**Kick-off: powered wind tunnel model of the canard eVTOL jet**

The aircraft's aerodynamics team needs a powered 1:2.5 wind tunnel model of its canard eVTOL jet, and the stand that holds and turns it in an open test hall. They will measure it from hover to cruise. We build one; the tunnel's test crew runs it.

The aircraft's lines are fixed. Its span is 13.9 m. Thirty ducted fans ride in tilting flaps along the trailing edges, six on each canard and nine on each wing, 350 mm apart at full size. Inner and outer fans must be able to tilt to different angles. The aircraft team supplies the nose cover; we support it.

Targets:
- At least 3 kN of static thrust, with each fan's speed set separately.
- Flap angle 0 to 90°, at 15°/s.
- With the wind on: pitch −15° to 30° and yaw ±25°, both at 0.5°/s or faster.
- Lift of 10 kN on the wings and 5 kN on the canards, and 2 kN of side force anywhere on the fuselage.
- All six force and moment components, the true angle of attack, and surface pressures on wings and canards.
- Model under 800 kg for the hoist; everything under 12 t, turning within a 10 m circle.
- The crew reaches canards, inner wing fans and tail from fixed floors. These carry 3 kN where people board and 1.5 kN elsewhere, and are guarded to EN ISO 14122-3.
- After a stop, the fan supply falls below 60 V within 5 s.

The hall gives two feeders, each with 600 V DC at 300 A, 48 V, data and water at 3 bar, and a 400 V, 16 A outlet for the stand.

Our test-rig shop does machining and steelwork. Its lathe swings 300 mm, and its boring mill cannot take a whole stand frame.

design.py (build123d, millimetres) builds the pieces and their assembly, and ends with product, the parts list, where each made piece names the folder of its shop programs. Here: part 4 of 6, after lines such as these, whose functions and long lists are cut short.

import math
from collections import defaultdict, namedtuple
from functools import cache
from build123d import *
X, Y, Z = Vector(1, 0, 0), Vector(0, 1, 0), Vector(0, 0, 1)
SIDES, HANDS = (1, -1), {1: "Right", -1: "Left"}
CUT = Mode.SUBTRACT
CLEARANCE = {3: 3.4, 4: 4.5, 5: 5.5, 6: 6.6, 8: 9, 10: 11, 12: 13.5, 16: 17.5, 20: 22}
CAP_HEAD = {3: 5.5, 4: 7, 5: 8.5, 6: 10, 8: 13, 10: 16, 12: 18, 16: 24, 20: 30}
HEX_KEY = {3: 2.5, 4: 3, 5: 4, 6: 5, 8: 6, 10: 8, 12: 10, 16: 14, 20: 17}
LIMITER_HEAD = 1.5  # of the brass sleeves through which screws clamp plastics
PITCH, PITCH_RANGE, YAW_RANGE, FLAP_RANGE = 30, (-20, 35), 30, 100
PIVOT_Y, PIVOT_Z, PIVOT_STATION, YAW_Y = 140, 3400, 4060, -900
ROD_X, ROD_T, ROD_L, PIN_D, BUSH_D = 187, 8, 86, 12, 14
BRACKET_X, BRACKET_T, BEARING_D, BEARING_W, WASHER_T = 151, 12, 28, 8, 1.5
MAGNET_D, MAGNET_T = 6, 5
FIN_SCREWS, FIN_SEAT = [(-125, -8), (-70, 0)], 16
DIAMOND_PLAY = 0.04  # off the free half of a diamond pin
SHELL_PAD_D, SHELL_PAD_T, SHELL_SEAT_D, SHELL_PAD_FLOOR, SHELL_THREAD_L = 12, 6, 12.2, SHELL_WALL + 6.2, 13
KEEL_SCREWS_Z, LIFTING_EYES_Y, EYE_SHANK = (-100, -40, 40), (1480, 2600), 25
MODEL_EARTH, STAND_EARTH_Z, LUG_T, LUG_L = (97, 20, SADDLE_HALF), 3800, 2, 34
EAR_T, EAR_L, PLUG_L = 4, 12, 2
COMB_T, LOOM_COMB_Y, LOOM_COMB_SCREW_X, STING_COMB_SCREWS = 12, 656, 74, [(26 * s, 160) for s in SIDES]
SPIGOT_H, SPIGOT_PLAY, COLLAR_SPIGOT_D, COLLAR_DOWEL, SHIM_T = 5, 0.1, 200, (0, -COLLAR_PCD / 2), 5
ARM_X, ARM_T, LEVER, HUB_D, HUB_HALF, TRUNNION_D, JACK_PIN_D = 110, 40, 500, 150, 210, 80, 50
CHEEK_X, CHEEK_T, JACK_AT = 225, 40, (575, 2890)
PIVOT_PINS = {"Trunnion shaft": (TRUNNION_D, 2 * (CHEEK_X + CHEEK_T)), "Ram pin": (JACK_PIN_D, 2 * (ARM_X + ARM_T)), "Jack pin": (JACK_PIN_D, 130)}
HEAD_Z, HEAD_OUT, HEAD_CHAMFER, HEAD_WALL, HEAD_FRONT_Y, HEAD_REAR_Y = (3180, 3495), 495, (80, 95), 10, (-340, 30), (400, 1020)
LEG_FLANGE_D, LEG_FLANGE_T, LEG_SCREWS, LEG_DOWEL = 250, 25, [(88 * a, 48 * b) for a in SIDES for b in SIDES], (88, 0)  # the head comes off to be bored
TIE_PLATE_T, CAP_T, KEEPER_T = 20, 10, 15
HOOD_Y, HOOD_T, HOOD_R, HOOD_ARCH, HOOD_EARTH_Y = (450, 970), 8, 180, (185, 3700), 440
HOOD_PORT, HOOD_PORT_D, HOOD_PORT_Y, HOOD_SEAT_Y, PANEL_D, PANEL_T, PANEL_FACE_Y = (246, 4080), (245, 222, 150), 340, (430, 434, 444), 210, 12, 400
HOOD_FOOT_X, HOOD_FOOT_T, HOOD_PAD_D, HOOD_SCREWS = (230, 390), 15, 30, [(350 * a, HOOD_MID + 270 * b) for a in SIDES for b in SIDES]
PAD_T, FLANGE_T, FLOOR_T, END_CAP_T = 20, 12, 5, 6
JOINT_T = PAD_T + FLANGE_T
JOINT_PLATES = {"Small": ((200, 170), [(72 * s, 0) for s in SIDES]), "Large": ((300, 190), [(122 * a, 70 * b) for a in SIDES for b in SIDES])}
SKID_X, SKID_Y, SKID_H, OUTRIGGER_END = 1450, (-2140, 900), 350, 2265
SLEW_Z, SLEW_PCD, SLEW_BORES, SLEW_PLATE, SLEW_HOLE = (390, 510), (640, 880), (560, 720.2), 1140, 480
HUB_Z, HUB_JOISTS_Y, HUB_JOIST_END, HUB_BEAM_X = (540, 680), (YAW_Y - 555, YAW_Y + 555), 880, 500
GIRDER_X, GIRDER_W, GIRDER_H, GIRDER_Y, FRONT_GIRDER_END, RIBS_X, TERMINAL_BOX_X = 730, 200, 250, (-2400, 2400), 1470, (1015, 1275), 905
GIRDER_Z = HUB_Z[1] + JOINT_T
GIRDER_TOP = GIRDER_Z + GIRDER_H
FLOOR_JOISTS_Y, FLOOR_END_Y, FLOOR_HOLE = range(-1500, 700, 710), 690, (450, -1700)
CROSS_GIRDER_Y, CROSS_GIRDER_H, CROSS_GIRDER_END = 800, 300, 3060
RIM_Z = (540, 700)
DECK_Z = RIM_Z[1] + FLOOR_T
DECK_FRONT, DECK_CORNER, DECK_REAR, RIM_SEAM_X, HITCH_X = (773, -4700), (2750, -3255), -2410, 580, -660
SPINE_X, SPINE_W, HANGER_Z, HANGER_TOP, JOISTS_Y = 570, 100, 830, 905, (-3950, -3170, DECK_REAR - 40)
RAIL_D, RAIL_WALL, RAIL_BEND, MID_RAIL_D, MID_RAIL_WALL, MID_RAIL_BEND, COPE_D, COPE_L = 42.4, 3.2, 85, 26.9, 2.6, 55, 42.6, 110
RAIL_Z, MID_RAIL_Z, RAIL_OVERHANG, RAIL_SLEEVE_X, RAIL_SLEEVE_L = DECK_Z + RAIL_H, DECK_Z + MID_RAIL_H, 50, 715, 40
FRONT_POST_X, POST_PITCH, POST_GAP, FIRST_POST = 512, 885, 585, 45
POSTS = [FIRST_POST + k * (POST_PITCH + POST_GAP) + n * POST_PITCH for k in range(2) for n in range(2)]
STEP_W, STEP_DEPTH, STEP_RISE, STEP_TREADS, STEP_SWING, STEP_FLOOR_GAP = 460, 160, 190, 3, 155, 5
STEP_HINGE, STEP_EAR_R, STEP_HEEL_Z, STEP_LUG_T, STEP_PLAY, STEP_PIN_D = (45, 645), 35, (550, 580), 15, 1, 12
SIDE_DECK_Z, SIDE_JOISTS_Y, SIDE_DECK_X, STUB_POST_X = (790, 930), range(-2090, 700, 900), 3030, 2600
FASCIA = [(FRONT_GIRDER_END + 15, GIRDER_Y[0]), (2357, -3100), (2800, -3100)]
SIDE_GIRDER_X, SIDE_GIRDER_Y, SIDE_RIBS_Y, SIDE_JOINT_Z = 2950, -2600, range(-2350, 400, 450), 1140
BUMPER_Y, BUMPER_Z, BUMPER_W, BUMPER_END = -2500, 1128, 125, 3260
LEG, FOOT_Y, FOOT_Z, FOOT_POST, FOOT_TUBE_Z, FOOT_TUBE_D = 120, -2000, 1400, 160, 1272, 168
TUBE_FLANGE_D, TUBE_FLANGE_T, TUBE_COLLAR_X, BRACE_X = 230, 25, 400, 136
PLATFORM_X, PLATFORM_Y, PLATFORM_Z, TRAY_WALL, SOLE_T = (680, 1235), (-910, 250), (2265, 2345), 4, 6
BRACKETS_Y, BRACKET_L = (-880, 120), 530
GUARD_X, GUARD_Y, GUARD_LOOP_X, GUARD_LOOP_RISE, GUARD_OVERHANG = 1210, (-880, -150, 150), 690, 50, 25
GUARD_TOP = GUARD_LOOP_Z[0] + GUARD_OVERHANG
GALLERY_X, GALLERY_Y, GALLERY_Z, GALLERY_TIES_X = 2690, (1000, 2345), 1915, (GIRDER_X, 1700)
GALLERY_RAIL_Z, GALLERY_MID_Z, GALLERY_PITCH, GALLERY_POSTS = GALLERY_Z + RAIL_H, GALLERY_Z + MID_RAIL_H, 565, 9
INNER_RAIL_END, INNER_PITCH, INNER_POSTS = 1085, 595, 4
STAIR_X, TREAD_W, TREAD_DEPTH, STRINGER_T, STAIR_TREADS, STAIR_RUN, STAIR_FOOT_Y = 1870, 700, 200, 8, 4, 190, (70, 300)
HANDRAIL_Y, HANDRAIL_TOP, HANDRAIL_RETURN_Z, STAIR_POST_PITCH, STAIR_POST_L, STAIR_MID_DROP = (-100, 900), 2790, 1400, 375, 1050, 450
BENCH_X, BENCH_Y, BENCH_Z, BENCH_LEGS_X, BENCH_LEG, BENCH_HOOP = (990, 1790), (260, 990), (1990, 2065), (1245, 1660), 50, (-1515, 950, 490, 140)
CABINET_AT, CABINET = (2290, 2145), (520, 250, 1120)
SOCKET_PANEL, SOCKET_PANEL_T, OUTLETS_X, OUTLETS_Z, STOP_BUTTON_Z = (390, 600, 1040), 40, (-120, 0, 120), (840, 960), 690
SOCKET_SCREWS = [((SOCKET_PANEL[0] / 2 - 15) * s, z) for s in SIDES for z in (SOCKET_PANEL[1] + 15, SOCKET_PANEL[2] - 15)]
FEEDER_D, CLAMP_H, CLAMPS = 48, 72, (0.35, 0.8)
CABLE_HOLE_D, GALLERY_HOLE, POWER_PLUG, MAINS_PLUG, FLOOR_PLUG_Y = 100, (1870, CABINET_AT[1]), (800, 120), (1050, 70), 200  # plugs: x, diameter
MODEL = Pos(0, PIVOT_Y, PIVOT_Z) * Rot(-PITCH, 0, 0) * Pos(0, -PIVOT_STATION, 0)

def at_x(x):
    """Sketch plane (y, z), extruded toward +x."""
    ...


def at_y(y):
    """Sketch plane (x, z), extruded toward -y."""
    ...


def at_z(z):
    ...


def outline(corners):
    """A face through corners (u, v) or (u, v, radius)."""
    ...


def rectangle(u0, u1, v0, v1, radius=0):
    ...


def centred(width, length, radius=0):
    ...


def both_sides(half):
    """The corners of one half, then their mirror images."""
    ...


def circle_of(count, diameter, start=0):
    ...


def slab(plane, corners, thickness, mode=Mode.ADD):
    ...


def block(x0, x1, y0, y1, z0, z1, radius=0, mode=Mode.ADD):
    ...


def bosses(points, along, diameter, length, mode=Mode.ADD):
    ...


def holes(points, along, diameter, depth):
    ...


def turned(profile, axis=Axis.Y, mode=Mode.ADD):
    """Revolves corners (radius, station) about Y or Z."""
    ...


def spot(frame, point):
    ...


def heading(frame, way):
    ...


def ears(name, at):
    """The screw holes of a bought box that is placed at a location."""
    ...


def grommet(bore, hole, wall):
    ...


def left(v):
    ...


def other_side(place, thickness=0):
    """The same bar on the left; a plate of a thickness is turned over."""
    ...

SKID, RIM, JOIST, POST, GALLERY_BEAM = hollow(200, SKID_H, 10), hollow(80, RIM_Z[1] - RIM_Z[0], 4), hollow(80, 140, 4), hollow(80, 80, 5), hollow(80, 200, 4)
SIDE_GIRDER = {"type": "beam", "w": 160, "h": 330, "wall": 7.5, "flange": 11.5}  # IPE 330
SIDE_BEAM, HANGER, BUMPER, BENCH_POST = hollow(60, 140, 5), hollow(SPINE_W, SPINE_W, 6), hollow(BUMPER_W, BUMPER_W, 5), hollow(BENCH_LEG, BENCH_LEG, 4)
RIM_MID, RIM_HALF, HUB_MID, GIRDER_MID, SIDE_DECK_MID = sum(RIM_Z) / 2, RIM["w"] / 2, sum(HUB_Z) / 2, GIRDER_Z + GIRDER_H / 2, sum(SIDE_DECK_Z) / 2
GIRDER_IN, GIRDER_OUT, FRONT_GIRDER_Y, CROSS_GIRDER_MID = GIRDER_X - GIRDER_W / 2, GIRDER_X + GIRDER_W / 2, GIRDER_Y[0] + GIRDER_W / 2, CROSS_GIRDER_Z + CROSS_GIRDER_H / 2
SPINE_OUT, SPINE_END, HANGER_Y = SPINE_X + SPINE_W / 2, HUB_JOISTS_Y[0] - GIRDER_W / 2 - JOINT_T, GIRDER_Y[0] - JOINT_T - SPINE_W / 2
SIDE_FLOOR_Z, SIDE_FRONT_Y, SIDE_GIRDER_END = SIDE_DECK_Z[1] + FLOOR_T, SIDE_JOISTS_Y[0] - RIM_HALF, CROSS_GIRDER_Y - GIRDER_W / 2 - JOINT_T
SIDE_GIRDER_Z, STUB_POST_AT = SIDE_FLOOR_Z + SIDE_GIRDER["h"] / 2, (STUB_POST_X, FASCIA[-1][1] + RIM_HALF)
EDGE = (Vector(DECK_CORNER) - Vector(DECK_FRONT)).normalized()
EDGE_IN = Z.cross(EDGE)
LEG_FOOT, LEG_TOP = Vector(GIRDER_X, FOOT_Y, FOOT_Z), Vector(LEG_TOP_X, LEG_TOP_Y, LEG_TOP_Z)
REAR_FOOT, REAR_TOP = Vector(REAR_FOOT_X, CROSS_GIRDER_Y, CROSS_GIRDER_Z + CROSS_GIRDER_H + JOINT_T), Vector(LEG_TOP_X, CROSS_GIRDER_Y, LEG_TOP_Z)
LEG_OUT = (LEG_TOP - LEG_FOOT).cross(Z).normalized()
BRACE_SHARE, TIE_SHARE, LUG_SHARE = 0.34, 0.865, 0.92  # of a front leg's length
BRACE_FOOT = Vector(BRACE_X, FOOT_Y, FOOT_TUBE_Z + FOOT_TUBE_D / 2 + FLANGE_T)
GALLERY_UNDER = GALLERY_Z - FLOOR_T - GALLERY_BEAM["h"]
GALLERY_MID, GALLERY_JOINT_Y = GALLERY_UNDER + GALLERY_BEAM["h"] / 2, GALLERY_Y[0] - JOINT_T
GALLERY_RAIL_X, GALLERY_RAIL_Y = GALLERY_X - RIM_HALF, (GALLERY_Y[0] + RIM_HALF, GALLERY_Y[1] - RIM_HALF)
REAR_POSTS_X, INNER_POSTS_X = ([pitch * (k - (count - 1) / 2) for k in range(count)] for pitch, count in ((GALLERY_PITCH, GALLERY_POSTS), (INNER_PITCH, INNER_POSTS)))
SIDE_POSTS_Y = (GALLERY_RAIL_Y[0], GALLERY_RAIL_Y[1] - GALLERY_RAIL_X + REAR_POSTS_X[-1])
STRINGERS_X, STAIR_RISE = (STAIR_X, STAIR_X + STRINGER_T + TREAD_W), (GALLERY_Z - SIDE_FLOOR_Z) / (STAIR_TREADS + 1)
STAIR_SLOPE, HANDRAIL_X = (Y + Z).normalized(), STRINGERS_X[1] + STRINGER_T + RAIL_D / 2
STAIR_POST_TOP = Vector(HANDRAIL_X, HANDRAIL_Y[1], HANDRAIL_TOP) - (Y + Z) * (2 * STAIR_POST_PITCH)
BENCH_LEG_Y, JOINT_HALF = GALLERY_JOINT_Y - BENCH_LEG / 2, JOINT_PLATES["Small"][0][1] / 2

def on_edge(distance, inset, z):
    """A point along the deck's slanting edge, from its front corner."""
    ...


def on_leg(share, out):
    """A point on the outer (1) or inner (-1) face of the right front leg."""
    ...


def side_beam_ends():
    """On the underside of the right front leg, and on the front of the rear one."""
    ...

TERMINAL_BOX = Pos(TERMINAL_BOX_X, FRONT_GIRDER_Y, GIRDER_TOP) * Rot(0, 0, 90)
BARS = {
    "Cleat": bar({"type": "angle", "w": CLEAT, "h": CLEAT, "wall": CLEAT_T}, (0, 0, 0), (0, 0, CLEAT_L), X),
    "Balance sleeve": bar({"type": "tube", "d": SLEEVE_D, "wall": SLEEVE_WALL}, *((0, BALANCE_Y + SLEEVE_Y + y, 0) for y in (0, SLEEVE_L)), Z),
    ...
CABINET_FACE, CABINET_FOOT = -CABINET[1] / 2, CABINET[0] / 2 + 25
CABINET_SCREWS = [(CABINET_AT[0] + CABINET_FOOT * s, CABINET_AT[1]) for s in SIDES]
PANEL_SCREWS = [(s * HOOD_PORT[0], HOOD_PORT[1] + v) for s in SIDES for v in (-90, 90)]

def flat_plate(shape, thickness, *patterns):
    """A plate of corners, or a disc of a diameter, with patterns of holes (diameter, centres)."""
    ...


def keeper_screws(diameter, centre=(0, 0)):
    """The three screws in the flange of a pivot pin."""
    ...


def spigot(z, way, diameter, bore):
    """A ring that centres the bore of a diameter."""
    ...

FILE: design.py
def make_bench_bracket():
    """Drawn in (y, z) of the stand."""
    root, top = BENCH_LEG_Y - BENCH_LEG / 2, BENCH_Z[1] - TRAY_WALL
    return flat_plate([(root, top), (BENCH_Y[0] + 30, top), (BENCH_Y[0] + 30, top - 30), (root - 40, GALLERY_MID), (root, GALLERY_MID)], STRINGER_T)


def make_base_plate():
    top = SLEW_Z[0] - SKID_H
    with BuildPart() as plate:
        add(flat_plate(centred(SLEW_PLATE, SLEW_PLATE, 60), top, (SLEW_HOLE, [(0, 0)]), (20, circle_of(12, SLEW_PCD[0], 15))))
        spigot(top, Z, SLEW_BORES[0], SLEW_HOLE)
    return plate.part


def make_hub_plate():
    with BuildPart() as plate:
        add(flat_plate(centred(SLEW_PLATE, SLEW_PLATE, 60), HUB_Z[0] - SLEW_Z[1], (SLEW_HOLE, [(0, 0)]), (CLEARANCE[20], circle_of(12, SLEW_PCD[1], 15))))
        spigot(0, -Z, SLEW_BORES[1], SLEW_HOLE)
    return plate.part


def make_front_deck():
    return flat_plate(both_sides([DECK_FRONT, DECK_CORNER, (DECK_CORNER[0], JOISTS_Y[1] - 0.5)]), FLOOR_T)


def make_rear_deck():
    """Notched round the two hangers."""
    inner, outer, front = SPINE_OUT - SPINE_W - 10, SPINE_OUT + 10, HANGER_Y - SPINE_W / 2 - 10
    half = [(DECK_CORNER[0], JOISTS_Y[1] + 0.5), (DECK_CORNER[0], DECK_REAR), (outer, DECK_REAR), (outer, front, 10), (inner, front, 10), (inner, DECK_REAR)]
    return flat_plate(both_sides(half), FLOOR_T)


def make_middle_floor():
    return flat_plate(rectangle(1 - GIRDER_IN, GIRDER_IN - 1, GIRDER_Y[0] + GIRDER_W + 1, FLOOR_END_Y), FLOOR_T, (CABLE_HOLE_D, [FLOOR_HOLE]))


def make_side_floor():
    inner, front = GIRDER_OUT + JOINT_T + 1, GIRDER_Y[0] + GIRDER_W + 5
    nose = SIDE_GIRDER_Y - FLANGE_T - 10
    return flat_plate([(inner, FLOOR_END_Y), (inner, front), (FASCIA[0][0], front), *FASCIA, (FASCIA[-1][0], nose), (SIDE_DECK_X, nose), (SIDE_DECK_X, SIDE_GIRDER_END - 1),
                       (SIDE_DECK_X - 200, SIDE_GIRDER_END - 1), (SIDE_DECK_X - 200, FLOOR_END_Y)], FLOOR_T)


def make_gallery_floor():
    return flat_plate(rectangle(-GALLERY_X, GALLERY_X, *GALLERY_Y), FLOOR_T, (CLEARANCE[8], CABINET_SCREWS), (CABLE_HOLE_D, [GALLERY_HOLE]))


def make_stringer():
    """Drawn in (y, z) of the stand."""
    (toe, heel), foot, top = STAIR_FOOT_Y, SIDE_FLOOR_Z + JOINT_T, GALLERY_Z - 10
    return flat_plate([(toe, foot), (heel, foot), (GALLERY_JOINT_Y, top - 250), (GALLERY_JOINT_Y, top), (GALLERY_JOINT_Y - 50, top, 10), (toe, foot + 60, 10)], STRINGER_T)


def stowed(out, z):
    """Where a point of the lowered steps, out from the rim and at a height, lies about their hinge when they are folded up."""
    return Vector(out - STEP_HINGE[0], z - STEP_HINGE[1]).rotate(Axis.Z, STEP_SWING)


def on_steps(u, z):
    """The point of the folded steps at u from their hinge, which comes down to a height."""
    start, way = stowed(0, z), stowed(1, z) - stowed(0, z)
    return start + way * ((u - start.X) / way.X)


def make_step_cheek():
    """Drawn about its hinge. Folded up, it stands on the deck past centre; lowered, its heel bears on the rim."""
    r, foot = STEP_EAR_R, DECK_Z - STEP_HINGE[1]
    heel, tips = [stowed(0, z) for z in STEP_HEEL_Z[::-1]], [on_steps(u, STEP_FLOOR_GAP) for u in (-r, -r - STEP_DEPTH)]
    corners = [(-r - STEP_DEPTH, foot), (-r, foot), (-r, -r, r), (r / 2, -r, r - 5), *((p.X, p.Y) for p in heel), (-r, 2 * foot + r, 30), *((p.X, p.Y, 8) for p in tips)]
    return flat_plate(corners, STRINGER_T, (STEP_PIN_D + 0.5, [(0, 0)]))


def make_step_lug():
    return flat_plate([(-STEP_HINGE[0], -40), (22, -24, 20), (22, 24, 20), (-STEP_HINGE[0], 40)], STEP_LUG_T, (10, [(0, 0)]))


# ---------------------------------------------------------------- bought units of the stand

RAM_PIN_AT = spot(MODEL, (0, PIVOT_STATION + LEVER, 0))
JACK = Location(Plane((0, *JACK_AT), X, RAM_PIN_AT - Vector(0, *JACK_AT)))
RAM_REACH = (RAM_PIN_AT - JACK.position).length


def make_screw_jack():
    with BuildPart() as jack:
        turned([(0, -500), (125, -500, 20), (125, -230), (170, -190), (170, 80, 15), (90, 80), (90, 160, 10), (40.1, 160), (40.1, -480), (0, -480)], Axis.Z)
        for s in SIDES:
            bosses([(s * 150, 0, 0)], s * X, 100, CHEEK_X - SHIM_T - 150.5)
            holes([(s * CHEEK_X, 0, 0)], -s * X, JACK_PIN_D, 100)
        bosses([(0, 150, -110)], Y, 130, 220)
    return jack.part


def make_jack_ram():
    with BuildPart() as ram:
        bosses([(0, 0, -440)], Z, 80, 440 + RAM_REACH)
        bosses([(0.5 + SHIM_T - ARM_X, 0, RAM_REACH)], X, 96, 2 * (ARM_X - SHIM_T) - 1)
        holes([(-ARM_X, 0, RAM_REACH)], X, JACK_PIN_D, 2 * ARM_X)
    return ram.part


def make_slewing_drive():
    """The worm has its motor at one end, and at the other a geared limit switch with an absolute encoder."""
    inner, outer = SLEW_BORES[0] / 2, SLEW_BORES[1] / 2 - 0.1
    with BuildPart() as drive:
        turned([(inner, 0), (500, 0), (500, 50), (outer, 50), (outer, 90), (inner, 90)], Axis.Z)
        bosses([(-260, 530, 57)], X, 110, 760)
        block(-400, -260, 480, 580, 12, 102, 8)
        holes([(x, y, 0) for x, y in circle_of(12, SLEW_PCD[0], 15)], Z, CLEARANCE[20], 90)
    return drive.part


def make_slewing_ring():
    top = SLEW_Z[1] - SLEW_Z[0]
    with BuildPart() as slewing:
        turned(rectangle(SLEW_BORES[1] / 2, 470, 50.1, top), Axis.Z)
        holes([(x, y, top) for x, y in circle_of(12, SLEW_PCD[1], 15)], -Z, 20, 40)
    return slewing.part


def make_connector_panel():
    with BuildPart() as panel:
        bosses([(0, 0, 0)], -Y, PANEL_D, PANEL_T)
        bosses([(0, -PANEL_T, 0)], -Y, 150, HOOD_SEAT_Y[0] - PANEL_T - PANEL_FACE_Y)
        holes([(0, 0, z - HOOD_PORT[1]) for _, z in PANEL_SCREWS[:2]], -Y, CLEARANCE[6], PANEL_T)
    return panel.part


def make_deck_grommet():
    return grommet(CABLE_HOLE_D - 10, CABLE_HOLE_D, FLOOR_T)


def feeder_clamps():
    """On the back of the right rear leg."""
    return [facing(REAR_FOOT + (REAR_TOP - REAR_FOOT) * share + Y * (LEG / 2), Y, (REAR_TOP - REAR_FOOT).cross(Y)) for share in CLAMPS]


def make_feeder_clamp():
    with BuildPart() as clamp:
        slab(Plane.XY, centred(86, 30, 3), CLAMP_H)
        holes([(0, -15, CLAMP_H / 2)], Y, FEEDER_D, 30)
    return clamp.part


def make_cabinet():
    with BuildPart() as cabinet:
        slab(Plane.XY, centred(*CABINET[:2], 10), CABINET[2])
        holes([(x, CABINET_FACE, z) for x, z in SOCKET_SCREWS], Y, 6, 14)
        block(-CABINET_FOOT - 20, CABINET_FOOT + 20, -30, 30, 0, 10, 8)
        holes([(s * CABINET_FOOT, 0, 0) for s in SIDES], Z, CLEARANCE[8], 10)
    return cabinet.part


def make_socket_panel():
    with BuildPart() as panel:
        front = CABINET_FACE - SOCKET_PANEL_T
        slab(at_y(CABINET_FACE), rectangle(-SOCKET_PANEL[0] / 2, SOCKET_PANEL[0] / 2, *SOCKET_PANEL[1:], 15), SOCKET_PANEL_T)
        bosses([(x, front, z) for x in OUTLETS_X for z in OUTLETS_Z], -Y, 72, 30)
        holes([(x, front, z) for x, z in SOCKET_SCREWS], Y, CLEARANCE[6], SOCKET_PANEL_T)
        holes([(0, front, STOP_BUTTON_Z)], Y, 22, SOCKET_PANEL_T)
    return panel.part


def floor_plug(diameter):
    r = diameter / 2
    with BuildPart() as plug:
        turned([(0, 0), (r / 2, 0), (r, 2 * r), (r, 3 * r), (r - 6, 3 * r), (r - 6, 4 * r), (r - 10, 4 * r), (r - 10, 3 * r), (0, 3 * r)])
        bosses([(x, 3 * r, z) for x, z in circle_of(5, 0.8 * r)], Y, r / 7, 0.8 * r)
    return plug.part


def make_power_plug():
    return floor_plug(POWER_PLUG[1])


def make_mains_plug():
    return floor_plug(MAINS_PLUG[1])


def make_stop_button():
    with BuildPart() as button:
        turned([(0, 20), (11, 20), (11, 0), (15, 0), (15, -22), (30, -22), (30, -40, 8), (0, -40)])
    return button.part


# ---------------------------------------------------------------- standard parts


def screw(size, length, head, socket):
    """Shank toward -z, a head of corners (radius, z), and a hexagon socket across flats."""
    top, point = head[-1][1], min(0.12 * size, 0.6)
    with BuildPart() as part:
        turned([(0, -length), (size / 2 - point, -length), (size / 2, point - length), *head, (0, top)], Axis.Z)
        with BuildSketch(at_z(top)):
            RegularPolygon(socket / 2, 6, major_radius=False)
        extrude(amount=-0.35 * size, mode=CUT)
    return part.part


def make_cap_screw(size, length):
    r = CAP_HEAD[size] / 2
    return screw(size, length, [(size / 2, 0), (r, 0), (r, 0.9 * size), (r - 0.09 * size, size)], HEX_KEY[size])


def make_countersunk_screw(size, length):
    return screw(size, length, [(size / 2, -0.62 * size), (1.12 * size, 0)], 0.62 * size)


def make_button_screw(size, length):
    return screw(size, length, [(size / 2, 0), (0.95 * size, 0), (0.95 * size, 0.08 * size), (0.86 * size, 0.22 * size), (0.42 * size, 0.55 * size)], 0.62 * size)


def make_tapping_screw(size, length):
    return screw(size, length, [(size / 2, 0), (4, 0), (4, 2), (2.6, 3.5)], 3)


def make_set_screw(size, length):
    return screw(size, length, [(size / 2, 0)], size / 2)


def make_shoulder_screw():
    shoulder = STRINGER_T + 2 * STEP_PLAY
    return screw(10, shoulder + 16, [(5, -shoulder), (STEP_PIN_D / 2, -shoulder), (STEP_PIN_D / 2, 0), (9, 0), (9, 8), (8, 9)], 6)


def make_lock_nut(size):
    flats = CAP_HEAD[size]
    with BuildPart() as nut:
        with BuildSketch():
            RegularPolygon(flats / 2, 6, major_radius=False)
        extrude(amount=0.85 * size)
        bosses([(0, 0, 0)], Z, 0.9 * flats, 1.15 * size)
        holes([(0, 0, 0)], Z, size, 1.15 * size)
    return nut.part


def make_dowel(size, length):
    with BuildPart() as dowel:
        turned([(0, 0), (0.4 * size, 0), (size / 2, 0.1 * size), (size / 2, length - 0.1 * size), (0.4 * size, length), (0, length)], Axis.Z)
    return dowel.part


def make_diamond_pin(size, length):
    """The second pin of a pair. Its free half is relieved toward the first, along x, and bears on two lands."""
    with BuildPart() as pin:
        add(make_dowel(size, length))
        turned(rectangle((size - DIAMOND_PLAY) / 2, size, length / 2, length), Axis.Z, CUT)
        for s in SIDES:
            slab(at_z(length / 2), [(s * 0.35 * size, 0), (s * 0.1 * size, 0.6 * size), (s * 2 * size, 0), (s * 0.1 * size, -0.6 * size)][::s], length / 2, CUT)
    return pin.part


def ring(bore, outside, width):
    with BuildPart() as part:
        turned(rectangle(bore / 2, outside / 2, 0, width), Axis.Z)
    return part.part


def make_bearing_inner_ring():
    return ring(PIN_D, 17.1, BEARING_W)


def make_bearing_outer_ring():
    return ring(17.6, BEARING_D, BEARING_W)


def make_needle_inner_ring():
    return ring(PIN_D, 15, BRACKET_T)


def make_needle_outer_ring():
    return ring(15.1, BEARING_D, BRACKET_T)


def limiter(size, length):
    bore, head = CLEARANCE[size] / 2, 1.15 * size
    with BuildPart() as sleeve:
        turned([(bore, -length), (0.75 * size, -length), (0.75 * size, 0), (head, 0), (head, LIMITER_HEAD), (bore, LIMITER_HEAD)], Axis.Z)
    return sleeve.part


def make_fin_sleeve():
    return limiter(6, FIN_SEAT)


def make_comb_sleeve():
    return limiter(8, COMB_T)


def make_shell_spacer():
    return ring(CLEARANCE[5], SHELL_PAD_D, SHELL_PAD_T)


def make_rail_cap():
    """Its ribs are drawn as they lie in the tube."""
    r = RAIL_D / 2 - RAIL_WALL + 0.02
    with BuildPart() as cap:
        turned([(0, 0), (r - 3, 0), (r - 3, -12), (r - 1, -12), (r, -10), (r, 0), (RAIL_D / 2, 0), (RAIL_D / 2, 2), (RAIL_D / 2 - 3, 4), (0, 4)], Axis.Z)
    return cap.part


def make_half_sleeve():
    with BuildPart() as sleeve:
        revolve(Plane.XZ * outline(rectangle(RAIL_D / 2, RAIL_D / 2 + 4, -RAIL_SLEEVE_L / 2, RAIL_SLEEVE_L / 2)), Axis.Z, 170)
    return sleeve.part.rotate(Axis.Z, -85)


def make_eye_bolt():
    with BuildPart() as bolt:
        turned([(0, -EYE_SHANK), (4.4, -EYE_SHANK), (5, 0.6 - EYE_SHANK), (5, 0), (12.5, 0), (12.5, 4), (9, 9), (0, 9)], Axis.Z)
        with Locations(Pos(0, 0, 23) * Rot(0, 90, 0)):
            Torus(17.5, 5)
    return bolt.part


def make_grease_nipple():
    with BuildPart() as nipple:
        turned([(0, -7), (5, -7), (5, 0), (2.2, 0), (2.2, 7), (3.25, 8.5), (2, 11), (0, 11)], Axis.Z)
        with BuildSketch():
            RegularPolygon(5.5, 6, major_radius=False)
        extrude(amount=4)
    return nipple.part


def make_thrust_washer():
    return ring(16.2, 30, WASHER_T)


def make_rod_bush():
    return ring(PIN_D + 0.03, BUSH_D + 0.04, ROD_T)


def make_magnet():
    return ring(0, MAGNET_D, MAGNET_T)


# ---------------------------------------------------------------- places, bodies, joins and order of assembly

places, bodies = defaultdict(list), defaultdict(list)
joins, joints, stops, loops, drives, cables, order, open_ends = [], [], [], [], [], [], [], []
FLOOR = Location()


class Bench:
    """Puts copies on a body, in a frame, and notes each as a step of the order."""

    def __init__(self, body, frame, steps=None, sides=(1,)):
        self.body, self.frame, self.steps, self.sides = body, frame, [] if steps is None else steps, sides

    def on(self, body=None, at=FLOOR, sides=(1,)):
        """sides: what is drawn on the right is welded and bolted there (1), on the left (-1), or on both."""
        return Bench(body or self.body, self.frame * at, self.steps, sides)

    def aside(self, body=None, at=FLOOR):
        return Bench(body or self.body, self.frame * at)

    def way_in(self, way, travel):
        """way: where a piece comes from, or a list of moves from its place outward."""
        return {"path": [heading(self.frame, move) for move in way]} if isinstance(way, list) else {"from": heading(self.frame, way), "travel": travel}

    def put(self, piece, spots=(FLOOR,), way=Z, travel=100, join=None, to=(), together=False):
        """join ties the copies to those in to: in even shares, or each to its share of them if there are more of those. together: in the step before."""
        copies = []
        for at in spots:
            places[piece].append(self.frame * (at if isinstance(at, Location) else Pos(at)))
            copies.append(f"{piece}-{len(places[piece])}")
        bodies[self.body] += copies
        if together:
            self.steps[-1]["put"] += copies
        else:
            self.steps.append({"put": list(copies), **self.way_in(way, travel)})
        tie(copies, to, join)
        return copies

    def screws(self, piece, points, way):
        """Screws whose heads bear at points and look along way."""
        return self.put(piece, [facing(p, way) for p in points], way, float(piece.rpartition("x")[2]) + 5)

    def group(self, name, built, way=Z, travel=100):
        self.steps += [{"group": name, "steps": built.steps}, {"put": ["@" + name], **self.way_in(way, travel)}]

    def mirrored(self, spots, way, thickness=0):
        return [at if side > 0 else other_side(at, thickness) for side in self.sides for at in spots], way if self.sides[0] > 0 else left(way)

    def weld(self, piece, to, spots=(FLOOR,), way=Z, travel=100, thickness=0):
        """Sawn bars lie where their stock is drawn, shifted by spots. thickness: of a plate that is turned over for the left."""
        spots = [(at if isinstance(at, Location) else Pos(at)) * (BARS[piece].place if piece in BARS else FLOOR) for at in spots]
        return self.put(piece, *self.mirrored(spots, way, thickness), travel, "weld", to)

    def pads(self, bolted, to):
        size, _, way = bolted[0]
        return self.weld(f"{size} pad", to, [at * Pos(0, 0, -PAD_T) for _, at, _ in bolted], way)

    def flanges(self, bolted, to):
        size, _, way = bolted[0]
        return self.weld(f"{size} flange", to, [at for _, at, _ in bolted], -way)

    def bolt(self, bolted):
        for size, at, way in bolted:
            self.put("Cap screw M16x30", *self.mirrored([at * Pos(u, v, FLANGE_T) for u, v in JOINT_PLATES[size][1]], way), 35)

    def bolt_from_aside(self, bolted, across):
        """For screws under a flange or a tube: each is brought in along across, from its own side of the joint."""
        for size, at, way in bolted:
            for screw in (at * Pos(u, v, FLANGE_T) for u, v in JOINT_PLATES[size][1]):
                path = [way * 35, across * math.copysign(250, (screw.position - at.position).dot(across))]
                for side in self.sides:
                    self.put("Cap screw M16x30", [screw if side > 0 else other_side(screw)], path if side > 0 else [left(move) for move in path])

    def plugs(self, end, way, tubes):
        """Notes the open ends of rails, which are plugged once all is painted."""
        open_ends.extend((end, way, tube) if side > 0 else (left(end), left(way), tube) for side, tube in zip(self.sides, tubes))

    def hinge(self, name, on, at, axis, **words):
        joints.append({"name": name, "type": "hinge", "on": on, "moves": name, "at": spot(self.frame, at), "axis": heading(self.frame, axis), **words})

    def boxes(self, name, spots):
        up = heading(spots[0], Z)
        self.put(name, spots, up, 40)
        self.screws("Cap screw M4x10", [p + up * EAR_T for at in spots for p in ears(name, at)], up)

    def sleeved(self, sleeve, screw, points, way):
        """Screws that clamp plastics through a headed sleeve."""
        self.put(sleeve, [facing(p, way) for p in points], way, 60)
        self.put(screw, [facing(Vector(p) + way * LIMITER_HEAD, way) for p in points], way, 70)

    def earth(self, point, way):
        """An earth lead's lug, on bare metal and with a screw of its own."""
        self.put("Earth lug", [facing(point, way, X)], way, 20)
        self.screws("Cap screw M8x10", [Vector(point) + way * LUG_T], way)


def facing(point, way, across=None):
    return Location(Plane(origin=point, x_dir=across, z_dir=way))


def tie(these, those, join):
    count = max(len(these), len(those)) if those else 0
    joins.extend([these[k * len(these) // count], those[k * len(those) // count], join] for k in range(count))


def in_turn(*rows):
    """The first of each row, then the second of each, and so on."""
    return [copy for copies in zip(*rows) for copy in copies]


def upright(x):
    """For a plate drawn in (y, z), from x toward +x."""
    return Location(at_x(x))


def pair_of_plates(x, thickness):
    return [upright(x), upright(-x - thickness)]


def lug_at(point, along, out):
    return facing(point, along.cross(out), along) * Pos(0, 0, -CAP_T)


def leg_tops():
    """The undersides of the four leg flanges: front right and left, rear right and left."""
    return [facing(hand(top), Z, hand(out)) for top, out in ((LEG_TOP, LEG_OUT), (REAR_TOP, Y)) for hand in (Vector, left)]


def joint(size, seat, way, across):
    """A bolted joint on the right: its pad is welded on at seat, and its flange lies toward way."""
    return size, facing(Vector(seat) + way * PAD_T, way, across), way


HUB_JOINTS = [joint("Large", (GIRDER_X, y, HUB_Z[1]), Z, X) for y in HUB_JOISTS_Y]
SPINE_JOINT = [joint("Small", (SPINE_X, SPINE_END + JOINT_T, RIM_MID), -Y, X)]
HANGER_JOINT = [joint("Small", (SPINE_X, GIRDER_Y[0], HANGER_Z), -Y, X)]
CROSS_JOINT = [joint("Large", (GIRDER_X, CROSS_GIRDER_Y, GIRDER_TOP), Z, Y)]
JOIST_JOINTS = [joint("Small", (GIRDER_OUT, y, SIDE_DECK_MID), X, Y) for y in SIDE_JOISTS_Y]
STUB_JOINT = [joint("Small", (*STUB_POST_AT, DECK_Z), Z, Y)]
SIDE_GIRDER_JOINT = [joint("Small", (SIDE_GIRDER_X, SIDE_GIRDER_END + JOINT_T, SIDE_JOINT_Z), -Y, X)]
FOOT_JOINT = [joint("Large", (GIRDER_X, FOOT_Y, GIRDER_TOP), Z, X)]
REAR_FOOT_JOINT = [joint("Large", REAR_FOOT - Z * JOINT_T, Z, X)]
GALLERY_JOINTS = [joint("Small", (GIRDER_X, y, GIRDER_TOP), Z, X) for y in GALLERY_RAIL_Y]
STAIR_FOOT_JOINTS = [joint("Small", (x + STRINGER_T / 2, sum(STAIR_FOOT_Y) / 2, SIDE_FLOOR_Z), Z, X) for x in STRINGERS_X]
STAIR_TOP_JOINTS = [joint("Small", (x + STRINGER_T / 2, GALLERY_Y[0], GALLERY_MID), -Y, X) for x in STRINGERS_X]
BENCH_JOINTS = [joint("Small", (x, GALLERY_Y[0], GALLERY_MID), -Y, X) for x in BENCH_LEGS_X]


def step_frame(side):
    """On the hinge of a flight of folding steps, with x outward and y up."""
    hand = Vector if side > 0 else left
    return facing(hand(on_edge(sum(POSTS[1:3]) / 2, -STEP_HINGE[0], STEP_HINGE[1])), hand(EDGE_IN).cross(-Z), -hand(EDGE_IN))

def build_base():
    base = Bench("base", FLOOR, order)
    both = base.on(sides=SIDES)
    beams = base.weld("Base beam", (), [(0, YAW_Y + 400 * s, 0) for s in SIDES])
    base.weld("Base plate", beams, [(0, YAW_Y, SKID_H)])
    skids = both.weld("Skid", beams * 2, travel=400)
    feet_y = (SKID_Y[0] + SKID["w"] / 2, SKID_Y[1] - SKID["w"] / 2)
    feet = both.weld("Outrigger", skids, [(0, y, 0) for y in feet_y], travel=400)
    caps = base.weld("Skid cap", skids, [facing((s * SKID_X, y, SKID_H / 2), way, X) for s in SIDES for y, way in zip(SKID_Y, (-Y, Y))], travel=400)
    base.weld("Lifting lug", caps[::2], [lug_at((s * SKID_X, SKID_Y[0] - CAP_T, 80), Z, -Y) for s in SIDES], -Y)
    base.weld("Skid cap", feet, [facing((s * OUTRIGGER_END, y, SKID_H / 2), s * X, Y) for s in SIDES for y in feet_y], travel=400)
    case = base.put("Slewing drive", [(0, YAW_Y, SLEW_Z[0])])
    slewing = base.on("yaw").put("Slewing ring", [(0, YAW_Y, SLEW_Z[0])], together=True)
    base.screws("Cap screw M20x120", [(x, YAW_Y + y, SLEW_Z[0] + 90) for x, y in circle_of(12, SLEW_PCD[0], 15)], Z)
    base.hinge("yaw", "base", (0, YAW_Y, SLEW_Z[0] + 70), Z, range=[-YAW_RANGE, YAW_RANGE])
    drives.append({"joint": "yaw", "by": case + slewing, "rated": 9000, "peak": 18000, "speed": 1, "brake": True})


def build_hub_frame(stand):
    frame = stand.aside()
    both = frame.on(sides=SIDES)
    hub = frame.put("Hub plate", [(0, YAW_Y, SLEW_Z[1])])
    joists = frame.weld("Hub joist", hub, [(0, y, 0) for y in HUB_JOISTS_Y])
    both.weld("Hub beam", (hub + joists) * 2, travel=200)
    both.weld("Hub joist cap", joists * 2, [facing((HUB_JOIST_END, y, HUB_MID), X, Y) for y in HUB_JOISTS_Y], travel=200)
    both.pads(HUB_JOINTS, joists * 2)
    both.pads(SPINE_JOINT, joists[:1])
    stand.group("hub frame", frame)
    stand.put("Cap screw M20x60", [(x, YAW_Y + y, HUB_Z[0]) for x, y in circle_of(12, SLEW_PCD[1], 15)], Z, 240)


def build_girders(stand):
    """The girder frame, which carries all other units."""
    frame = stand.aside()
    both = frame.on(sides=SIDES)
    front = frame.weld("Front girder", ())
    girders = both.weld("Long girder", front, way=Y)
    joists = frame.weld("Floor joist", girders * len(FLOOR_JOISTS_Y), [(0, y, 0) for y in FLOOR_JOISTS_Y], travel=200)
    frame.weld("Middle floor", joists, [(0, 0, GIRDER_TOP - FLOOR_T)])
    both.weld("Girder cap", front, [facing((FRONT_GIRDER_END, FRONT_GIRDER_Y, GIRDER_MID), X, Y)], travel=300)
    both.weld("Girder cap", girders, [facing((GIRDER_X, GIRDER_Y[1], GIRDER_MID), Y, X)], Y)
    both.weld("Girder rib", front, [facing((x + CAP_T / 2, GIRDER_Y[0], GIRDER_Z + 10), -X, -Y) for x in RIBS_X], -Y, thickness=CAP_T)
    both.flanges(HUB_JOINTS, girders)
    both.pads(HANGER_JOINT, front)
    for bolted in (JOIST_JOINTS, FOOT_JOINT, CROSS_JOINT, GALLERY_JOINTS):
        for side, girder in zip(SIDES, girders):
            frame.on(sides=[side]).pads(bolted, [girder])
    stand.group("girder frame", frame)
    stand.on(sides=SIDES).bolt(HUB_JOINTS)


def build_front_deck(stand):
    """It hangs from the front girder, and its tails bear on the hub frame."""
    deck = stand.aside()
    both = deck.on(sides=SIDES)
    links = deck.weld("Spine link", (), [(0, y, 0) for y in JOISTS_Y])
    spines = both.weld("Spine", links * 2, travel=200)
    front = deck.weld("Front rim", spines, way=-Y)
    short, joists, rear = (both.weld(piece, spines, travel=200) for piece in ("Short joist", "Joist", "Rear rim"))
    stubs = both.weld("Rim stub", front + spines[:1] + front + spines[1:], way=-Y)
    sides = both.weld("Side rim", in_turn(joists, rear), travel=200)
    slanting = both.weld("Slanting rim", in_turn(stubs, short, sides), travel=200)
    hangers = both.weld("Hanger", spines)
    deck.weld("Front deck", front + slanting + spines + short + joists + links[:2], [(0, 0, RIM_Z[1])])
    floor = deck.weld("Rear deck", sides + rear + spines + joists + links[1:], [(0, 0, RIM_Z[1])], travel=250)
    both.weld("Hanger cap", hangers, [(SPINE_X, HANGER_Y, HANGER_TOP)])
    both.flanges(HANGER_JOINT, hangers)
    both.flanges(SPINE_JOINT, spines)
    both.pads(STUB_JOINT, floor)
    for side, rim in zip(SIDES, slanting):
        frame = step_frame(side)
        deck.weld("Step lug", [rim], [frame * Pos(0, 0, z) for z in (STEP_W / 2 + STEP_PLAY, -STEP_W / 2 - STEP_PLAY - STEP_LUG_T)], heading(frame, X))
    middle = both.weld("Rail post", front, [(FRONT_POST_X, DECK_FRONT[1] - RAIL_D / 2, 0)], travel=200)
    posts = both.weld("Rail post", slanting, [facing(on_edge(d, -RAIL_D / 2, 0), Z, EDGE) for d in POSTS], travel=200)
    feet = [(at.position, out) for at, out in zip(places["Rail post"], [-Y] * 2 + [-EDGE_IN] * 4 + [-left(EDGE_IN)] * 4)]
    for (heel, out), post in zip(feet, middle + posts):
        deck.weld("Half sleeve", [post], [facing(heel + Z * z, Z, out) for z in (RAIL_SLEEVE_L / 2 + 5, RIM["h"] - RAIL_SLEEVE_L / 2)], out, 40)
    deck.weld("Hitch socket", stubs[1:], way=-Y)
    deck.weld("Front mid rail", middle, travel=650)
    both.weld("Mid rail", posts, [facing(on_edge(d, -RAIL_D / 2, 0), Z, EDGE) for d in POSTS[::2]], travel=650)
    top = deck.weld("Front rail", middle + posts[:2] + posts[4:6], [facing((0, DECK_FRONT[1], RAIL_Z), Y, X)])
    for out in (Z, -Z):
        deck.weld("Half sleeve", top, [facing((s * RAIL_SLEEVE_X, DECK_FRONT[1] - RAIL_D / 2, RAIL_Z), X, out) for s in SIDES], out, 40)
    rails = both.weld("Side rail", posts[2:4] + posts[6:])
    for distance, way, tubes in ((POSTS[1] + RAIL_OVERHANG, EDGE, top * 2), (POSTS[2] - RAIL_OVERHANG, -EDGE, rails), (POSTS[3] + RAIL_OVERHANG, EDGE, rails)):
        both.plugs(on_edge(distance, -RAIL_D / 2, RAIL_Z), way, tubes)
    open_ends.extend((heel, -Z, post) for (heel, _), post in zip(feet, middle + posts))
    stand.group("front deck", deck, -Y, 1000)
    stand.on(sides=SIDES).bolt(SPINE_JOINT + HANGER_JOINT)
    return slanting


def build_steps(stand, side, rim):
    """They close the gap in the rail while the tunnel runs, and are lowered by hand to the floor."""
    name = f"{HANDS[side].lower()} steps"
    steps = stand.aside(name, step_frame(side))
    levels = [on_steps(-STEP_EAR_R - STEP_DEPTH / 2, k * STEP_RISE - BARS["Step tread"].section["h"] / 2) for k in range(1, STEP_TREADS + 1)]
    first = steps.put("Step cheek", [(0, 0, -STEP_W / 2)])
    treads = steps.weld("Step tread", first, [Pos(p) * Rot(0, 0, STEP_SWING) for p in levels])
    steps.weld("Step cheek", treads, [(0, 0, STEP_W / 2 - STRINGER_T)])
    stand.group(name, steps, Z, 1000)
    hinge = stand.on(at=step_frame(side))
    for s in SIDES:
        hinge.put("Shoulder screw", [facing(Z * (s * (STEP_W / 2 - STRINGER_T - STEP_PLAY)), -s * Z)], -s * Z, 40)
    hinge.hinge(name, "yaw", (0, 0, 0), -Z, range=[0, STEP_SWING], holds_by="hand")
    stops.extend({"joint": name, "at": angle, "between": [first[0], on]} for angle, on in ((0, "Front deck-1"), (STEP_SWING, rim)))


def build_cross_girder(stand):
    frame = stand.aside()
    both = frame.on(sides=SIDES)
    girder = frame.weld("Cross girder", ())
    both.weld("Cross girder cap", girder, [facing((CROSS_GIRDER_END, CROSS_GIRDER_Y, CROSS_GIRDER_MID), X, Y)], travel=350)
    both.flanges(CROSS_JOINT, girder)
    both.pads(REAR_FOOT_JOINT, girder)
    both.pads(SIDE_GIRDER_JOINT, girder)
    stand.group("cross girder", frame)
    stand.on(sides=SIDES).bolt(CROSS_JOINT)


def build_side_deck(stand, side):
    deck = stand.aside().on(sides=[side])
    joists = deck.weld("Side joist", (), [(0, y, 0) for y in SIDE_JOISTS_Y])
    inner, outer = (deck.weld(piece, joists[:1], way=-Y) for piece in ("Inner fascia", "Outer fascia"))
    slanting = deck.weld("Slanting fascia", inner, travel=200)
    front = deck.weld("Front fascia", slanting + outer, way=-Y)
    deck.weld("Joist cap", joists, [facing((SIDE_DECK_X - END_CAP_T, y, SIDE_DECK_MID), X, Y) for y in SIDE_JOISTS_Y], X)
    deck.flanges(JOIST_JOINTS, joists)
    deck.flanges(STUB_JOINT, deck.weld("Stub post", front, way=-Z))
    floor = deck.weld("Side floor", joists + inner + slanting + front + outer, [(0, 0, SIDE_DECK_Z[1])], thickness=FLOOR_T)
    girder = deck.weld("Side girder", floor)
    deck.weld("Side rib", girder, [facing((SIDE_GIRDER_X - SIDE_GIRDER["wall"] / 2, y, SIDE_GIRDER_Z), Y, -X) for y in SIDE_RIBS_Y], -X)
    deck.weld("Girder end plate", girder, [facing((SIDE_GIRDER_X, SIDE_GIRDER_Y, SIDE_GIRDER_Z), -Y, X)], -Y, thickness=FLANGE_T)
    deck.flanges(SIDE_GIRDER_JOINT, girder)
    deck.weld("Bumper cap", deck.weld("Bumper arm", girder, way=X), [facing((BUMPER_END, BUMPER_Y, BUMPER_Z), X, Y)], X)
    deck.pads(STAIR_FOOT_JOINTS, floor)
    stand.group(f"{HANDS[side].lower()} side deck", deck, side * X, 2300)
    stand.on(sides=[side]).bolt(JOIST_JOINTS + STUB_JOINT)
    stand.on(sides=[side]).bolt_from_aside(SIDE_GIRDER_JOINT, X)


def build_gallery(stand):
    gallery = stand.aside()
    both, (front_y, rear_y) = gallery.on(sides=SIDES), GALLERY_RAIL_Y
    beams = gallery.weld("Gallery beam", (), [FLOOR, Pos(0, sum(GALLERY_Y), 0) * Rot(0, 0, 180)])
    ends = both.weld("Gallery end beam", beams * 2, travel=250)
    ties = both.weld("Gallery tie", beams * 4, [(x, 0, 0) for x in GALLERY_TIES_X], travel=200)
    both.flanges(GALLERY_JOINTS, both.weld("Gallery post", beams * 2, [(0, y, 0) for y in GALLERY_RAIL_Y], -Z))
    both.pads(STAIR_TOP_JOINTS + BENCH_JOINTS, beams[:1])
    floor = gallery.weld("Gallery floor", beams + ends + ties, [(0, 0, GALLERY_Z - FLOOR_T)])

    feet = gallery.weld("Post foot", floor, [(x, rear_y, GALLERY_Z) for x in REAR_POSTS_X])
    rear = gallery.weld("Gallery rail post", feet, [(x, rear_y, 0) for x in REAR_POSTS_X])
    feet = both.weld("Post foot", floor, [(GALLERY_RAIL_X, y, GALLERY_Z) for y in SIDE_POSTS_Y])
    sides = both.weld("Gallery rail post", feet, [Pos(GALLERY_RAIL_X, y, 0) * Rot(0, 0, 90) for y in SIDE_POSTS_Y])
    gallery.weld("Rear mid rail", in_turn(rear, rear[1:]), [(x, 0, 0) for x in REAR_POSTS_X[:-1]], travel=650)
    both.weld("Side mid rail", sides, travel=650)
    corner = Pos(GALLERY_RAIL_X, rear_y, 0)
    across = both.weld("Corner mid rail", [rear[-1], rear[0]], [corner], travel=650)
    both.weld("Corner mid rail", in_turn(sides[1::2], across), [corner * Pos(0, 0, 2 * GALLERY_MID_Z) * Rot(0, 0, 90) * Rot(180, 0, 0)], travel=650)
    top = gallery.weld("Gallery rear rail", rear)
    rails = both.weld("Gallery side rail", in_turn(sides[::2], sides[1::2], top * 2))
    both.plugs(Vector(GALLERY_RAIL_X, front_y - RAIL_OVERHANG, GALLERY_RAIL_Z), -Y, rails)
    feet = gallery.weld("Post foot", floor, [(x, front_y, GALLERY_Z) for x in INNER_POSTS_X])
    inner = gallery.weld("Gallery rail post", feet, [(x, front_y, 0) for x in INNER_POSTS_X])
    gallery.weld("Inner mid rail", in_turn(inner, inner[1:]), [(x, 0, 0) for x in INNER_POSTS_X[:-1]], travel=650)
    both.plugs(Vector(INNER_RAIL_END, front_y, GALLERY_RAIL_Z), X, gallery.weld("Inner rail", inner) * 2)
    stand.group("gallery", gallery, Z, 400)
    stand.on(sides=SIDES).bolt(GALLERY_JOINTS)


def build_stair(stand, side):
    stair = stand.aside().on(sides=[side])
    inner = stair.weld("Stringer", (), [upright(STRINGERS_X[0])], thickness=STRINGER_T)
    top_y = GALLERY_JOINT_Y - 8 - TREAD_DEPTH / 2
    treads = stair.weld("Tread", inner, [(0, top_y - k * STAIR_RUN, GALLERY_Z - (k + 1) * STAIR_RISE) for k in range(STAIR_TREADS)], X)
    outer = stair.weld("Stringer", treads, [upright(STRINGERS_X[1])], X, thickness=STRINGER_T)
    stair.flanges(STAIR_FOOT_JOINTS, inner + outer)
    stair.flanges(STAIR_TOP_JOINTS, inner + outer)
    shifts = [(Y + Z) * (k * STAIR_POST_PITCH) for k in range(2)]
    posts = stair.weld("Stair post", outer, shifts, X)
    middle = stair.weld("Stair mid rail", [*posts, posts[1], posts[1]], shifts, travel=900)
    rail = stair.weld("Stair rail", outer + posts + middle[1:], [facing((HANDRAIL_X, 0, 0), Z, Y)], travel=1200)
    for shift, post in zip(shifts, posts):
        stair.plugs(STAIR_POST_TOP - Z * STAIR_POST_L + shift, -Z, [post])
    stair.plugs(Vector(HANDRAIL_X, HANDRAIL_Y[1], GALLERY_UNDER), -Z, rail)
    stand.group(f"{HANDS[side].lower()} stair", stair, Z, 2000)
    stand.on(sides=[side]).bolt(STAIR_FOOT_JOINTS + STAIR_TOP_JOINTS)


def build_bench(stand, side):
    """A step from the gallery up to the working platform."""
    bench = stand.aside().on(sides=[side])
    top = bench.weld("Bench top", (), [(sum(BENCH_X) / 2, sum(BENCH_Y) / 2, BENCH_Z[1])])
    legs = bench.weld("Bench leg", top, [(x, 0, 0) for x in BENCH_LEGS_X], -Z)
    bench.weld("Bench bracket", in_turn(legs, top * 2), [upright(x - STRINGER_T / 2) for x in BENCH_LEGS_X], -Z, 400, STRINGER_T)
    bench.weld("Bench leg cap", legs, [facing((x, BENCH_LEG_Y, GALLERY_MID - JOINT_HALF), -Z, X) for x in BENCH_LEGS_X], -Z)
    bench.flanges(BENCH_JOINTS, legs)
    if side < 0:
        bench.on(sides=[1]).weld("Bench hoop", top, [(*BENCH_HOOP[:2], BENCH_Z[1])])
    stand.group(f"{HANDS[side].lower()} bench", bench, Z, 1200)
    stand.on(sides=[side]).bolt(BENCH_JOINTS)


def build_guard(frame, beam):
    """A working platform beside the model's tail, on two brackets, with its rails."""
    front, rear = side_beam_ends()
    along, centre = (rear - front).normalized(), (sum(PLATFORM_X) / 2, sum(PLATFORM_Y) / 2)
    out = along.cross(Z)
    roots = [front + along * ((y - front.Y) / along.Y) + out * (SIDE_BEAM["w"] / 2) + Z * (SIDE_BEAM["h"] / 2) for y in BRACKETS_Y]
    brackets = frame.weld("Platform bracket", beam, [facing(root, -along, out) for root in roots], X, thickness=FLANGE_T)
    floor = frame.weld("Platform tray", frame.weld("Platform sole", brackets, [(*centre, PLATFORM_Z[0] - SOLE_T)]), [(*centre, PLATFORM_Z[1])])
    corner, post = (frame.weld(piece, floor) for piece in ("Guard corner post", "Guard post"))
    frame.weld("Guard mid rail", corner + post, travel=650)
    frame.weld("Guard rail", corner + post, [facing((GUARD_X, 0, 0), Z, Y)], travel=650)
    frame.weld("Guard loop", corner, [(0, GUARD_Y[0], 0)], -X, 60)
    frame.plugs(Vector(GUARD_X, GUARD_Y[0], GUARD_TOP), Z, corner)


def build_a_frame(stand):
    """Foot tube, legs and braces. Gives the legs' flanges."""
    frame = stand.aside()
    both, hands = frame.on(sides=SIDES), [frame.on(sides=[side]) for side in SIDES]
    tube, posts = frame.weld("Foot tube", ()), []
    frame.weld("Tube collar", tube, [facing((TUBE_COLLAR_X, FOOT_Y, FOOT_TUBE_Z), X, Y)], X, 300)
    for half in hands:
        flange = half.weld("Tube flange", tube, [facing((GIRDER_X - FOOT_POST / 2, FOOT_Y, FOOT_TUBE_Z), -X, Y)], X)
        posts += half.weld("Foot post", flange, way=X)
        half.weld("Foot disc", posts[-1:], [facing((GIRDER_X + FOOT_POST / 2, FOOT_Y, FOOT_TUBE_Z), X, Y)], X)
    both.flanges(FOOT_JOINT, posts)
    seat = frame.weld("Brace seat", tube, [(0, FOOT_Y, BRACE_FOOT.Z - FLANGE_T)])
    legs = both.weld("Front leg", both.weld("Post cap", posts, [(GIRDER_X, FOOT_Y, FOOT_Z - CAP_T)]))
    middle, up = on_leg(TIE_SHARE, -1), (LEG_TOP - LEG_FOOT).normalized()
    frame.weld("Lifting lug", frame.weld("Tie beam", legs, travel=400), [lug_at((0, middle.Y - 50, middle.Z), Z, -Y)], -Y)
    frame.weld("Lifting lug", legs, [lug_at(*(hand(v) for v in (on_leg(LUG_SHARE, 1), up, LEG_OUT))) for hand in (Vector, left)], travel=200)
    beams = []
    for hand, leg in zip(HANDS.values(), legs):
        frame.weld(f"{hand} brace", [leg, *seat], travel=300)
        beams += frame.weld(f"{hand} side beam", [leg], way=Y)
    rear_legs = both.weld("Rear leg", beams, way=Y)
    both.flanges(REAR_FOOT_JOINT, rear_legs)
    flanges = frame.weld("Leg flange", legs + rear_legs, leg_tops())
    for half, beam, leg in zip(hands, beams, rear_legs):
        half.weld("Feeder clamp", [leg], feeder_clamps(), Y)
        build_guard(half, [beam])
    stand.group("A-frame", frame, Z, 2000)
    stand.on(sides=SIDES).bolt_from_aside(FOOT_JOINT, Y)
    stand.on(sides=SIDES).bolt(REAR_FOOT_JOINT)
    return flanges


def build_fork(fork):
    """Cheeks, head blocks and the tie plate: a weldment of its own, small enough for the boring mill."""
    rear = fork.put("Tie plate", [Location(at_y(HEAD_REAR_Y[1] + TIE_PLATE_T))])
    cheeks = fork.weld("Pivot cheek", rear, pair_of_plates(CHEEK_X, CHEEK_T), -Y)
    for side, cheek, tops in zip(SIDES, cheeks, (leg_tops()[::2], leg_tops()[1::2])):
        half = fork.on(sides=[side])
        front, back = (half.weld(piece, to, [Location(at_y(y1))], X, 300, y1 - y0)
                       for piece, to, (y0, y1) in (("Front head block", [cheek], HEAD_FRONT_Y), ("Rear head block", [cheek, *rear], HEAD_REAR_Y)))
        half.weld("Block face", [cheek, *front], [Location(at_y(HEAD_FRONT_Y[0]))], -Y, thickness=CAP_T)
        half.weld("Block cap", front + back, [Location(at_y(y)) for y in (HEAD_FRONT_Y[1] + CAP_T, HEAD_REAR_Y[0])], X, 300, CAP_T)
        fork.weld("Head pad", front + back, [at * Pos(0, 0, LEG_FLANGE_T) for at in tops], -Z, 400)


def build_platform():
    stand = Bench("yaw", FLOOR, order)
    build_hub_frame(stand)
    build_girders(stand)
    rims = build_front_deck(stand)
    build_cross_girder(stand)
    for side in SIDES:
        build_side_deck(stand, side)
    build_gallery(stand)
    flanges = build_a_frame(stand)
    for side, rim in zip(SIDES, rims):
        build_stair(stand, side)
        build_bench(stand, side)
        build_steps(stand, side, rim)
    for end, way, tube in open_ends:
        stand.put("Rail cap", [facing(end, way)], way, 14, "press", [tube])
    stand.put("Dowel 16x40", [at * Pos(*LEG_DOWEL, LEG_FLANGE_T - 20) for at in leg_tops()], Z, 40, "press", flanges)
    fork = stand.aside()
    build_fork(fork)
    stand.group("fork", fork, Z, 400)
    for at in leg_tops():
        for u, v in LEG_SCREWS:
            stand.put("Cap screw M16x45", [facing(spot(at, (u, v, 0)), -Z)], [-Z * 50, heading(at, X) * (2 * u)])
    stand.boxes("Terminal box", [TERMINAL_BOX])
    stand.put("Deck grommet", [Pos(*hole, z - FLOOR_T) * Rot(90, 0, 0) for hole, z in ((FLOOR_HOLE, GIRDER_TOP), (GALLERY_HOLE, GALLERY_Z))])
    cabinet = stand.on(at=Pos(*CABINET_AT, GALLERY_Z))
    cabinet.put("Cabinet")
    stand.screws("Cap screw M8x25", [(x, y, GALLERY_Z + 10) for x, y in CABINET_SCREWS], Z)
    stand.put("Lock nut M8", [facing((x, y, GALLERY_Z - FLOOR_T), -Z) for x, y in CABINET_SCREWS], -Z, 220)
    cabinet.put("Socket panel", way=-Y)
    cabinet.screws("Cap screw M6x50", [(x, CABINET_FACE - SOCKET_PANEL_T, z) for x, z in SOCKET_SCREWS], -Y)
    cabinet.put("Stop button", [(0, CABINET_FACE - SOCKET_PANEL_T, STOP_BUTTON_Z)], -Y)


def fit_housing(stand):
    stand.put("Cable housing", travel=300)
    stand.screws("Cap screw M10x40", [(x, y, HEAD_Z[1] + HOOD_FOOT_T) for x, y in HOOD_SCREWS], Z)
    stand.put("Connector panel", [(s * HOOD_PORT[0], HOOD_SEAT_Y[0], HOOD_PORT[1]) for s in SIDES], -Y, 120)
    stand.put("Cap screw M6x20", [facing((x, HOOD_SEAT_Y[0] - PANEL_T, z), -Y) for x, z in PANEL_SCREWS], -Y, 120)
    stand.earth((0, HOOD_EARTH_Y, STAND_EARTH_Z), -Y)


def fit_pivot_pin(bench, piece, point, side):
    at = facing(point, side * X, side * Y)
    diameter, length = PIVOT_PINS[piece]
    bench.put(piece, [at], side * X, length + 10)
    bench.screws("Cap screw M10x40", [spot(at, (u, v, KEEPER_T)) for u, v in keeper_screws(diameter)], side * X)
